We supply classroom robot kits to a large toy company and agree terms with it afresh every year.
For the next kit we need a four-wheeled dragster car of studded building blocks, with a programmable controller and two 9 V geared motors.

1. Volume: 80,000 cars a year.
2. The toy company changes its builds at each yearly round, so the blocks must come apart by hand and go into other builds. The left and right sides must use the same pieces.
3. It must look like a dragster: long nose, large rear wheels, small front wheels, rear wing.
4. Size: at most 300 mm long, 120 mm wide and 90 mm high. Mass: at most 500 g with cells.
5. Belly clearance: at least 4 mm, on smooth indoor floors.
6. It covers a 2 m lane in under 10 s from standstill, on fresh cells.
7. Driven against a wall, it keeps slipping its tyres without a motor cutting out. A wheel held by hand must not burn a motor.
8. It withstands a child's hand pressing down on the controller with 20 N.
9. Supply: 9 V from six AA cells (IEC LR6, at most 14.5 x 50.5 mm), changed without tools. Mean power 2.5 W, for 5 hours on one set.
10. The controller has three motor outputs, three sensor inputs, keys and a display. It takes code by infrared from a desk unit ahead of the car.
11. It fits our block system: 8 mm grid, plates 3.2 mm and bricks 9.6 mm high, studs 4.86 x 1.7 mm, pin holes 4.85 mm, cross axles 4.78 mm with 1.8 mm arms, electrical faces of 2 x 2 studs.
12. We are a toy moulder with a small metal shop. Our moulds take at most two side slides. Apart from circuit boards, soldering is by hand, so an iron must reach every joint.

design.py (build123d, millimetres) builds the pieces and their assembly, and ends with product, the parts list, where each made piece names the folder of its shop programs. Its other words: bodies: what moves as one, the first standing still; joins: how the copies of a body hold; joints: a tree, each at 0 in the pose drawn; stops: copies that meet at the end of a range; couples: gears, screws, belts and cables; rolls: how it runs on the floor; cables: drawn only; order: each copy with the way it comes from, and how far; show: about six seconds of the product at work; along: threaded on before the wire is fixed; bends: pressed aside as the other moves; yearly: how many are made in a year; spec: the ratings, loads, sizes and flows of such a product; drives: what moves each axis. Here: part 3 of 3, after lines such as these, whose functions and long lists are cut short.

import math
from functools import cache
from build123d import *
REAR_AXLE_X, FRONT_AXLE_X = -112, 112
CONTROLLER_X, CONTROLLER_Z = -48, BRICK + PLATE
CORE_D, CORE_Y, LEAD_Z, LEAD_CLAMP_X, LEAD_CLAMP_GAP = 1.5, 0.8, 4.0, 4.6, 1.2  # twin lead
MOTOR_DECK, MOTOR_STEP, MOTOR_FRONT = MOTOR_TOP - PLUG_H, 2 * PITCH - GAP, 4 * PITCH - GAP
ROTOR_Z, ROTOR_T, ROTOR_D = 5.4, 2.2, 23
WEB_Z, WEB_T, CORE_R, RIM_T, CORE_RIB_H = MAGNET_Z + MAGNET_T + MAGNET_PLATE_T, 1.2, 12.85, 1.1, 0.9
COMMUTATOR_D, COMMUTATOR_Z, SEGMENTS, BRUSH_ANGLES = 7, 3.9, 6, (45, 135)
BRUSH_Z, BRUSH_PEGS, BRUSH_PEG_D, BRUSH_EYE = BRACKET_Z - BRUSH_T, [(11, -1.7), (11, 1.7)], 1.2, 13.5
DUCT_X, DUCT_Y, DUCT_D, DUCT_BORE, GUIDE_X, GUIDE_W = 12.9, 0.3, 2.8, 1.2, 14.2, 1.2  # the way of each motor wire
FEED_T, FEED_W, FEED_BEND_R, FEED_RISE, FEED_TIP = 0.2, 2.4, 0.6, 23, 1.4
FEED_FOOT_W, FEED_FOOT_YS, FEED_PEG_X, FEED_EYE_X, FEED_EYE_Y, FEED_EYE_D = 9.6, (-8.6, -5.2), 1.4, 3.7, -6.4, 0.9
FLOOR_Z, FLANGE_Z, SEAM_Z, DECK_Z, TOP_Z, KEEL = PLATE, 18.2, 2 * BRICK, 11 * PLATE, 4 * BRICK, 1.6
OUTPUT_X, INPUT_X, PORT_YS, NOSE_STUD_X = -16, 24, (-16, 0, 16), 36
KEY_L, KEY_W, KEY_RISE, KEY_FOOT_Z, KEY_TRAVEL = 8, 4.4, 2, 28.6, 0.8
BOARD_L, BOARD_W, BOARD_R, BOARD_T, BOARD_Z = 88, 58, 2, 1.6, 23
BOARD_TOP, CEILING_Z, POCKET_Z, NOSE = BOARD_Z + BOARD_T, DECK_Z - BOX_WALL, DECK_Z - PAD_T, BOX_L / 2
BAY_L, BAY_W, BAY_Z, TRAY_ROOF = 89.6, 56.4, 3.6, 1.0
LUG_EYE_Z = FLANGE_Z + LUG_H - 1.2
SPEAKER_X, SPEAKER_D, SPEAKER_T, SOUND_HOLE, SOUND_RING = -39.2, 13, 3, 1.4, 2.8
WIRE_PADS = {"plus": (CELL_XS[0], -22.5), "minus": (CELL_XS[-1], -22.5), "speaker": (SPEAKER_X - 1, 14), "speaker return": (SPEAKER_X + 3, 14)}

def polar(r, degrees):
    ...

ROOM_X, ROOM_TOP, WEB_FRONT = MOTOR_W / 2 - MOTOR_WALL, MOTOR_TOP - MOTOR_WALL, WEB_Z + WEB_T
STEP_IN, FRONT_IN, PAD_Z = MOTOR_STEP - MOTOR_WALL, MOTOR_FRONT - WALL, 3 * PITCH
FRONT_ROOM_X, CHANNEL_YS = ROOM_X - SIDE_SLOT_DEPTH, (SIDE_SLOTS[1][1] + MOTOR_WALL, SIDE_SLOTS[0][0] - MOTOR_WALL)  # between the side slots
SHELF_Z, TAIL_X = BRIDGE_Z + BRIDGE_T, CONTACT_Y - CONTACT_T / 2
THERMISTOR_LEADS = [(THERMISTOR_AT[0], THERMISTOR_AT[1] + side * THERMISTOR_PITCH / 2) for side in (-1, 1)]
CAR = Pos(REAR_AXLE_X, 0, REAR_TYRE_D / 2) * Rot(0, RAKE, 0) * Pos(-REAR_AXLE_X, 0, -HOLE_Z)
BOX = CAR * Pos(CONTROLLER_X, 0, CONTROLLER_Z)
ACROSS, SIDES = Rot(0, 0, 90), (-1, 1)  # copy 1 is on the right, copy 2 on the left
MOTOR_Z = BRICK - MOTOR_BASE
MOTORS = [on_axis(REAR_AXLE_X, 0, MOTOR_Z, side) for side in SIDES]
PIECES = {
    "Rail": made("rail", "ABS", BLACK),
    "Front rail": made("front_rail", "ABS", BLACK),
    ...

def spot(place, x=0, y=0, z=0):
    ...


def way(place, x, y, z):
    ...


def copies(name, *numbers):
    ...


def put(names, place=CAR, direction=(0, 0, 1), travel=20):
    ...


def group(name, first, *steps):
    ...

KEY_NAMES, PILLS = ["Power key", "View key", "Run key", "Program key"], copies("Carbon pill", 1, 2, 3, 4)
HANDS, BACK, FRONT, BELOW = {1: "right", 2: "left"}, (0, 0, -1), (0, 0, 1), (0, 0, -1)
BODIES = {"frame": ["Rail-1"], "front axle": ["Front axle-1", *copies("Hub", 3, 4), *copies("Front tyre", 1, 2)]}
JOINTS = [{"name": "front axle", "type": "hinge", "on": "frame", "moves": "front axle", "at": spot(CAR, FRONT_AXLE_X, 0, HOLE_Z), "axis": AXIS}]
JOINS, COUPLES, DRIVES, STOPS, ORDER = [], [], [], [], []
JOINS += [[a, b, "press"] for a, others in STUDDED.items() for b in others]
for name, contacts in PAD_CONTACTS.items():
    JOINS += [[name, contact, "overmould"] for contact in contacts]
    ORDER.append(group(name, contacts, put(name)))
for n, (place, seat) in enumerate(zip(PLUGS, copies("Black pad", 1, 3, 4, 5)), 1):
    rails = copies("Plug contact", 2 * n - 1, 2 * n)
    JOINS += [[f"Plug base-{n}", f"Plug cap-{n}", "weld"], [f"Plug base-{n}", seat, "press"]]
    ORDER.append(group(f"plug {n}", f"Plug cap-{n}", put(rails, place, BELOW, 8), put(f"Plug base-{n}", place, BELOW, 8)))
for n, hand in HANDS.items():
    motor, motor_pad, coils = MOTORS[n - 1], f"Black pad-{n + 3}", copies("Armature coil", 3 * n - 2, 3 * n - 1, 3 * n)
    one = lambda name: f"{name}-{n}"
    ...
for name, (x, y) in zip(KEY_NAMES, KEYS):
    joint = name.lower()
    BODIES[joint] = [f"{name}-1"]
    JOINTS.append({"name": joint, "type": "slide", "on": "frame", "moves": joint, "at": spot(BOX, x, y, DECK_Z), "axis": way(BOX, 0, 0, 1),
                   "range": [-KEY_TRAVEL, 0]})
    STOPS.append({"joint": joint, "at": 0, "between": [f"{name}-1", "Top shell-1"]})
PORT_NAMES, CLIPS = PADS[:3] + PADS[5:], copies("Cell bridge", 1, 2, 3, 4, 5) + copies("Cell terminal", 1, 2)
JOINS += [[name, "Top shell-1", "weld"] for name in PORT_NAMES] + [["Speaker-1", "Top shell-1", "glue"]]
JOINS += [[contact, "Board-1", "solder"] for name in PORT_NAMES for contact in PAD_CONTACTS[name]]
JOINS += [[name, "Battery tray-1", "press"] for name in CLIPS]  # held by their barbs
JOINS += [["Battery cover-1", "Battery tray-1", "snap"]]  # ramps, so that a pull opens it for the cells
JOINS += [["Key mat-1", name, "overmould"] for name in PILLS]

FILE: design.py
ORDER += [
    group("tray", "Battery tray-1", put(CLIPS, BOX, BELOW)), group("mat", PILLS, put("Key mat-1")),
    group("controller", "Top shell-1", *[put(f"@{name}") for name in PORT_NAMES],
          put(["Infrared window-1", "Lens-1", "Speaker-1", *[f"{name}-1" for name in KEY_NAMES]], BOX, BELOW),
          *[put(name, BOX, BELOW) for name in ("Display-1", "Display frame-1", "Contact strip-1", "@mat", "Board-1")],
          put(copies("Board screw", 1, 2), BOX, BELOW), put("@tray", BOX, BELOW),
          put(copies("Screw", 1, 2, 3, 4), BOX, BELOW, 30), put(copies("Cell", 1, 2, 3, 4, 5, 6), BOX, BELOW), put("Battery cover-1", BOX, BELOW))]

# The car: frame, axles, motors and wheels, then controller, leads and wing
ORDER += [{"put": ["Cross plate-1"]}, put([f"@{hand} side" for hand in HANDS.values()]), put("Nose plate-1", CAR, BELOW, 5),
          put([*copies("Cross plate", 2, 3), "Nose plate-2"]), put("Front axle-1", MOTORS[0], FRONT, 70)]
for (n, hand), motor in zip(HANDS.items(), MOTORS):
    ORDER += [put(f"@{hand} motor", travel=35), put(f"Motor gear-{n}", motor, FRONT),
              put(f"@{hand} rear wheel", motor, FRONT), put(f"@{hand} front wheel", motor, FRONT)]
ORDER += [put("@controller", travel=35), put([f"@plug {n}" for n in (1, 2, 3, 4)]),
          put("Tie brick-1"), put("Cross plate-4"), put(copies("Wing arm", 1, 2)), put("Wing blade-1")]


def wire(d, finish, place, *points, body="frame"):
    return {"d": d, "finish": finish, "through": [[body, spot(place, *at), way(place, *heading)] for at, heading in points]}


def lead_core(side, lane):
    """One core of a twin lead: out of the controller's plug, back beside the wing arm, and into the motor's plug."""
    x0, x1, z0, z1 = CONTROLLER_X + OUTPUT_X, REAR_AXLE_X, CONTROLLER_Z + DECK_Z + LEAD_Z, MOTOR_Z + MOTOR_DECK + LEAD_Z
    off, out, bend = lane * CORE_Y, MOTOR_FRONT + 0.6, 6
    return wire(CORE_D, "black rubber", CAR,
                ((x0 + off, side * PORT_YS[-1], z0), (0, side, 0)), ((x0 + off, side * out, z0), (0, side, 0)),
                ((x0 - bend, side * (out + bend + off), z0 - 1), (-1, 0, -0.3)), ((x1 + bend, side * (out + bend + off), z1 + 1), (-1, 0, -0.3)),
                ((x1 - off, side * out, z1), (0, -side, 0)), ((x1 - off, side * PAD_Z, z1), (0, -side, 0)))


# Supply: six AA cells, 9 V, 0.65 A with both motors stalled, through the board's diode and 1.5 A fuse; the drivers work down to 4.5 V.
# A 10 V suppressor on that rail, and a 15 V one in each motor, take what the motors give when the car is pushed.
# The board makes 5 V from the cells: 60 mA for its logic and 34 mA for the speaker. A supervisor holds the processor in reset under 4.4 V.
# Right motor: bridge driver C (0.5 A limit, stall 0.27 A), output pad C, right lead, motor pad, feed contacts, thermistor, brushes.
# Left motor: bridge driver A, output pad A, left lead, in the same way; it faces the other way, so the program runs it reversed.
# Output B and inputs 1 to 3 are free; the inputs bear a lead from an output, and feed a sensor between readings.
# Run and Power keys: inputs of the processor, which cuts the drivers; it brakes by shorting the motors.
# Switched off, the processor cuts the rails of display, receiver and sensors, and sleeps on about 30 uA.
# A capacitor keeps the program in the RAM for a minute without cells.
# Speaker: a timer output and a transistor, two wires. Display: its driver, through the contact strip.
# Infrared link: on the board. There are no encoders or sensors.
CABLES = [lead_core(side, lane) for side in SIDES for lane in (-1, 1)]
for name, colour in (("plus", "red plastic"), ("minus", "black plastic")):  # each in a loop, so that the tray can lie beside the shell for soldering
    (x, y), lug, z = WIRE_PADS[name], -BAY_W / 2, LUG_EYE_Z
    inward = -math.copysign(1, x)
    CABLES.append(wire(0.8, colour, BOX, ((x, lug, z), (inward, -1, 0)), ((x + 3 * inward, lug - 1.3, z + 0.5), (inward, 0, 0)),
                       ((x + 9 * inward, lug - 1.3, z + 0.5), (inward, 0, 0)), ((x + 11.4 * inward, lug + 1.1, z + 0.5), (0, 1, 0)),
                       ((x + 9 * inward, lug + 3.5, z + 0.3), (-inward, 0, 0)), ((x + 4 * inward, lug + 3.5, z - 0.2), (-inward, 0, 0)),
                       ((x, y, BOARD_Z), FRONT), ((x, y, BOARD_TOP), FRONT)))
for name, colour in (("speaker", "red plastic"), ("speaker return", "black plastic")):
    x, y = WIRE_PADS[name]
    CABLES.append(wire(0.6, colour, BOX, ((x, 4, CEILING_Z - SPEAKER_T), BELOW), ((x, y, BOARD_TOP), BELOW)))

for hand, motor in zip(HANDS.values(), MOTORS):
    beside, ahead = CORE_R + 0.8, SHELF_Z + 1.2
    starts = [((TAIL_X + FEED_EYE_X, FEED_EYE_Y, SHELF_Z + FEED_T), (0, 1, 1)), ((*THERMISTOR_LEADS[1], ahead), (-0.3, 1, 0))]  # a feed contact's eye, the thermistor's second lead
    for side, start, angle, colour in zip((1, -1), starts, BRUSH_ANGLES, ("red plastic", "black plastic")):
        CABLES.append(wire(0.6, colour, motor, start, ((side * FRONT_ROOM_X, DUCT_Y, ahead + 0.4), (side, 0.3, 0)),
                           ((side * DUCT_X, DUCT_Y, SHELF_Z), BACK), ((side * DUCT_X, DUCT_Y, STEP_IN), BACK),
                           ((side * beside, DUCT_Y, WEB_FRONT), BACK), ((side * beside, DUCT_Y, WEB_Z), BACK),
                           ((*polar(beside, angle - side * 24), ROTOR_Z + 1), (-side * 0.4, 1, -0.4)), ((*polar(BRUSH_EYE, angle), BRUSH_Z), BACK)))
    for segment in range(SEGMENTS):  # each coil's two ends go to the two segments beside it
        angle, coil_angle = 360 / SEGMENTS * (segment - 0.5), 120 * (segment // 2)
        end, tab = polar(COMMUTATOR_D / 2 + 0.7, (angle + coil_angle) / 2), polar(COMMUTATOR_D / 2, angle)
        CABLES.append(wire(0.1, "copper", motor, ((*end, ROTOR_Z), BACK), ((*tab, ROTOR_Z - 0.7), (*polar(-1, angle), 0)), body=f"{hand} armature"))

product = {
    "name": "DragZter building-block dragster",
    "yearly": 80000,
    "pieces": PIECES, "bodies": BODIES, "joins": JOINS, "joints": JOINTS, "stops": STOPS, "couples": COUPLES, "drives": DRIVES,
    "bends": [["Key mat-1", f"{name}-1"] for name in KEY_NAMES],
    "rolls": {"along": [1, 0, 0], "wheels": [["right wheel", "Rear tyre-1"], ["left wheel", "Rear tyre-2"], ["front axle", "Front tyre-1"]]},
    "cables": CABLES, "order": ORDER,
    "show": [{"move": {"run key": -KEY_TRAVEL}, "seconds": 0.4}, {"move": {"run key": 0}, "seconds": 0.4},
             {"move": {"roll": 600}, "seconds": 2.6}, {"move": {"roll": 0}, "seconds": 2.6}],
    "spec": {"size": [268, 104, 76], "grams": 420, "volts": 9, "watts": 2.5, "run_hours": 5},
}
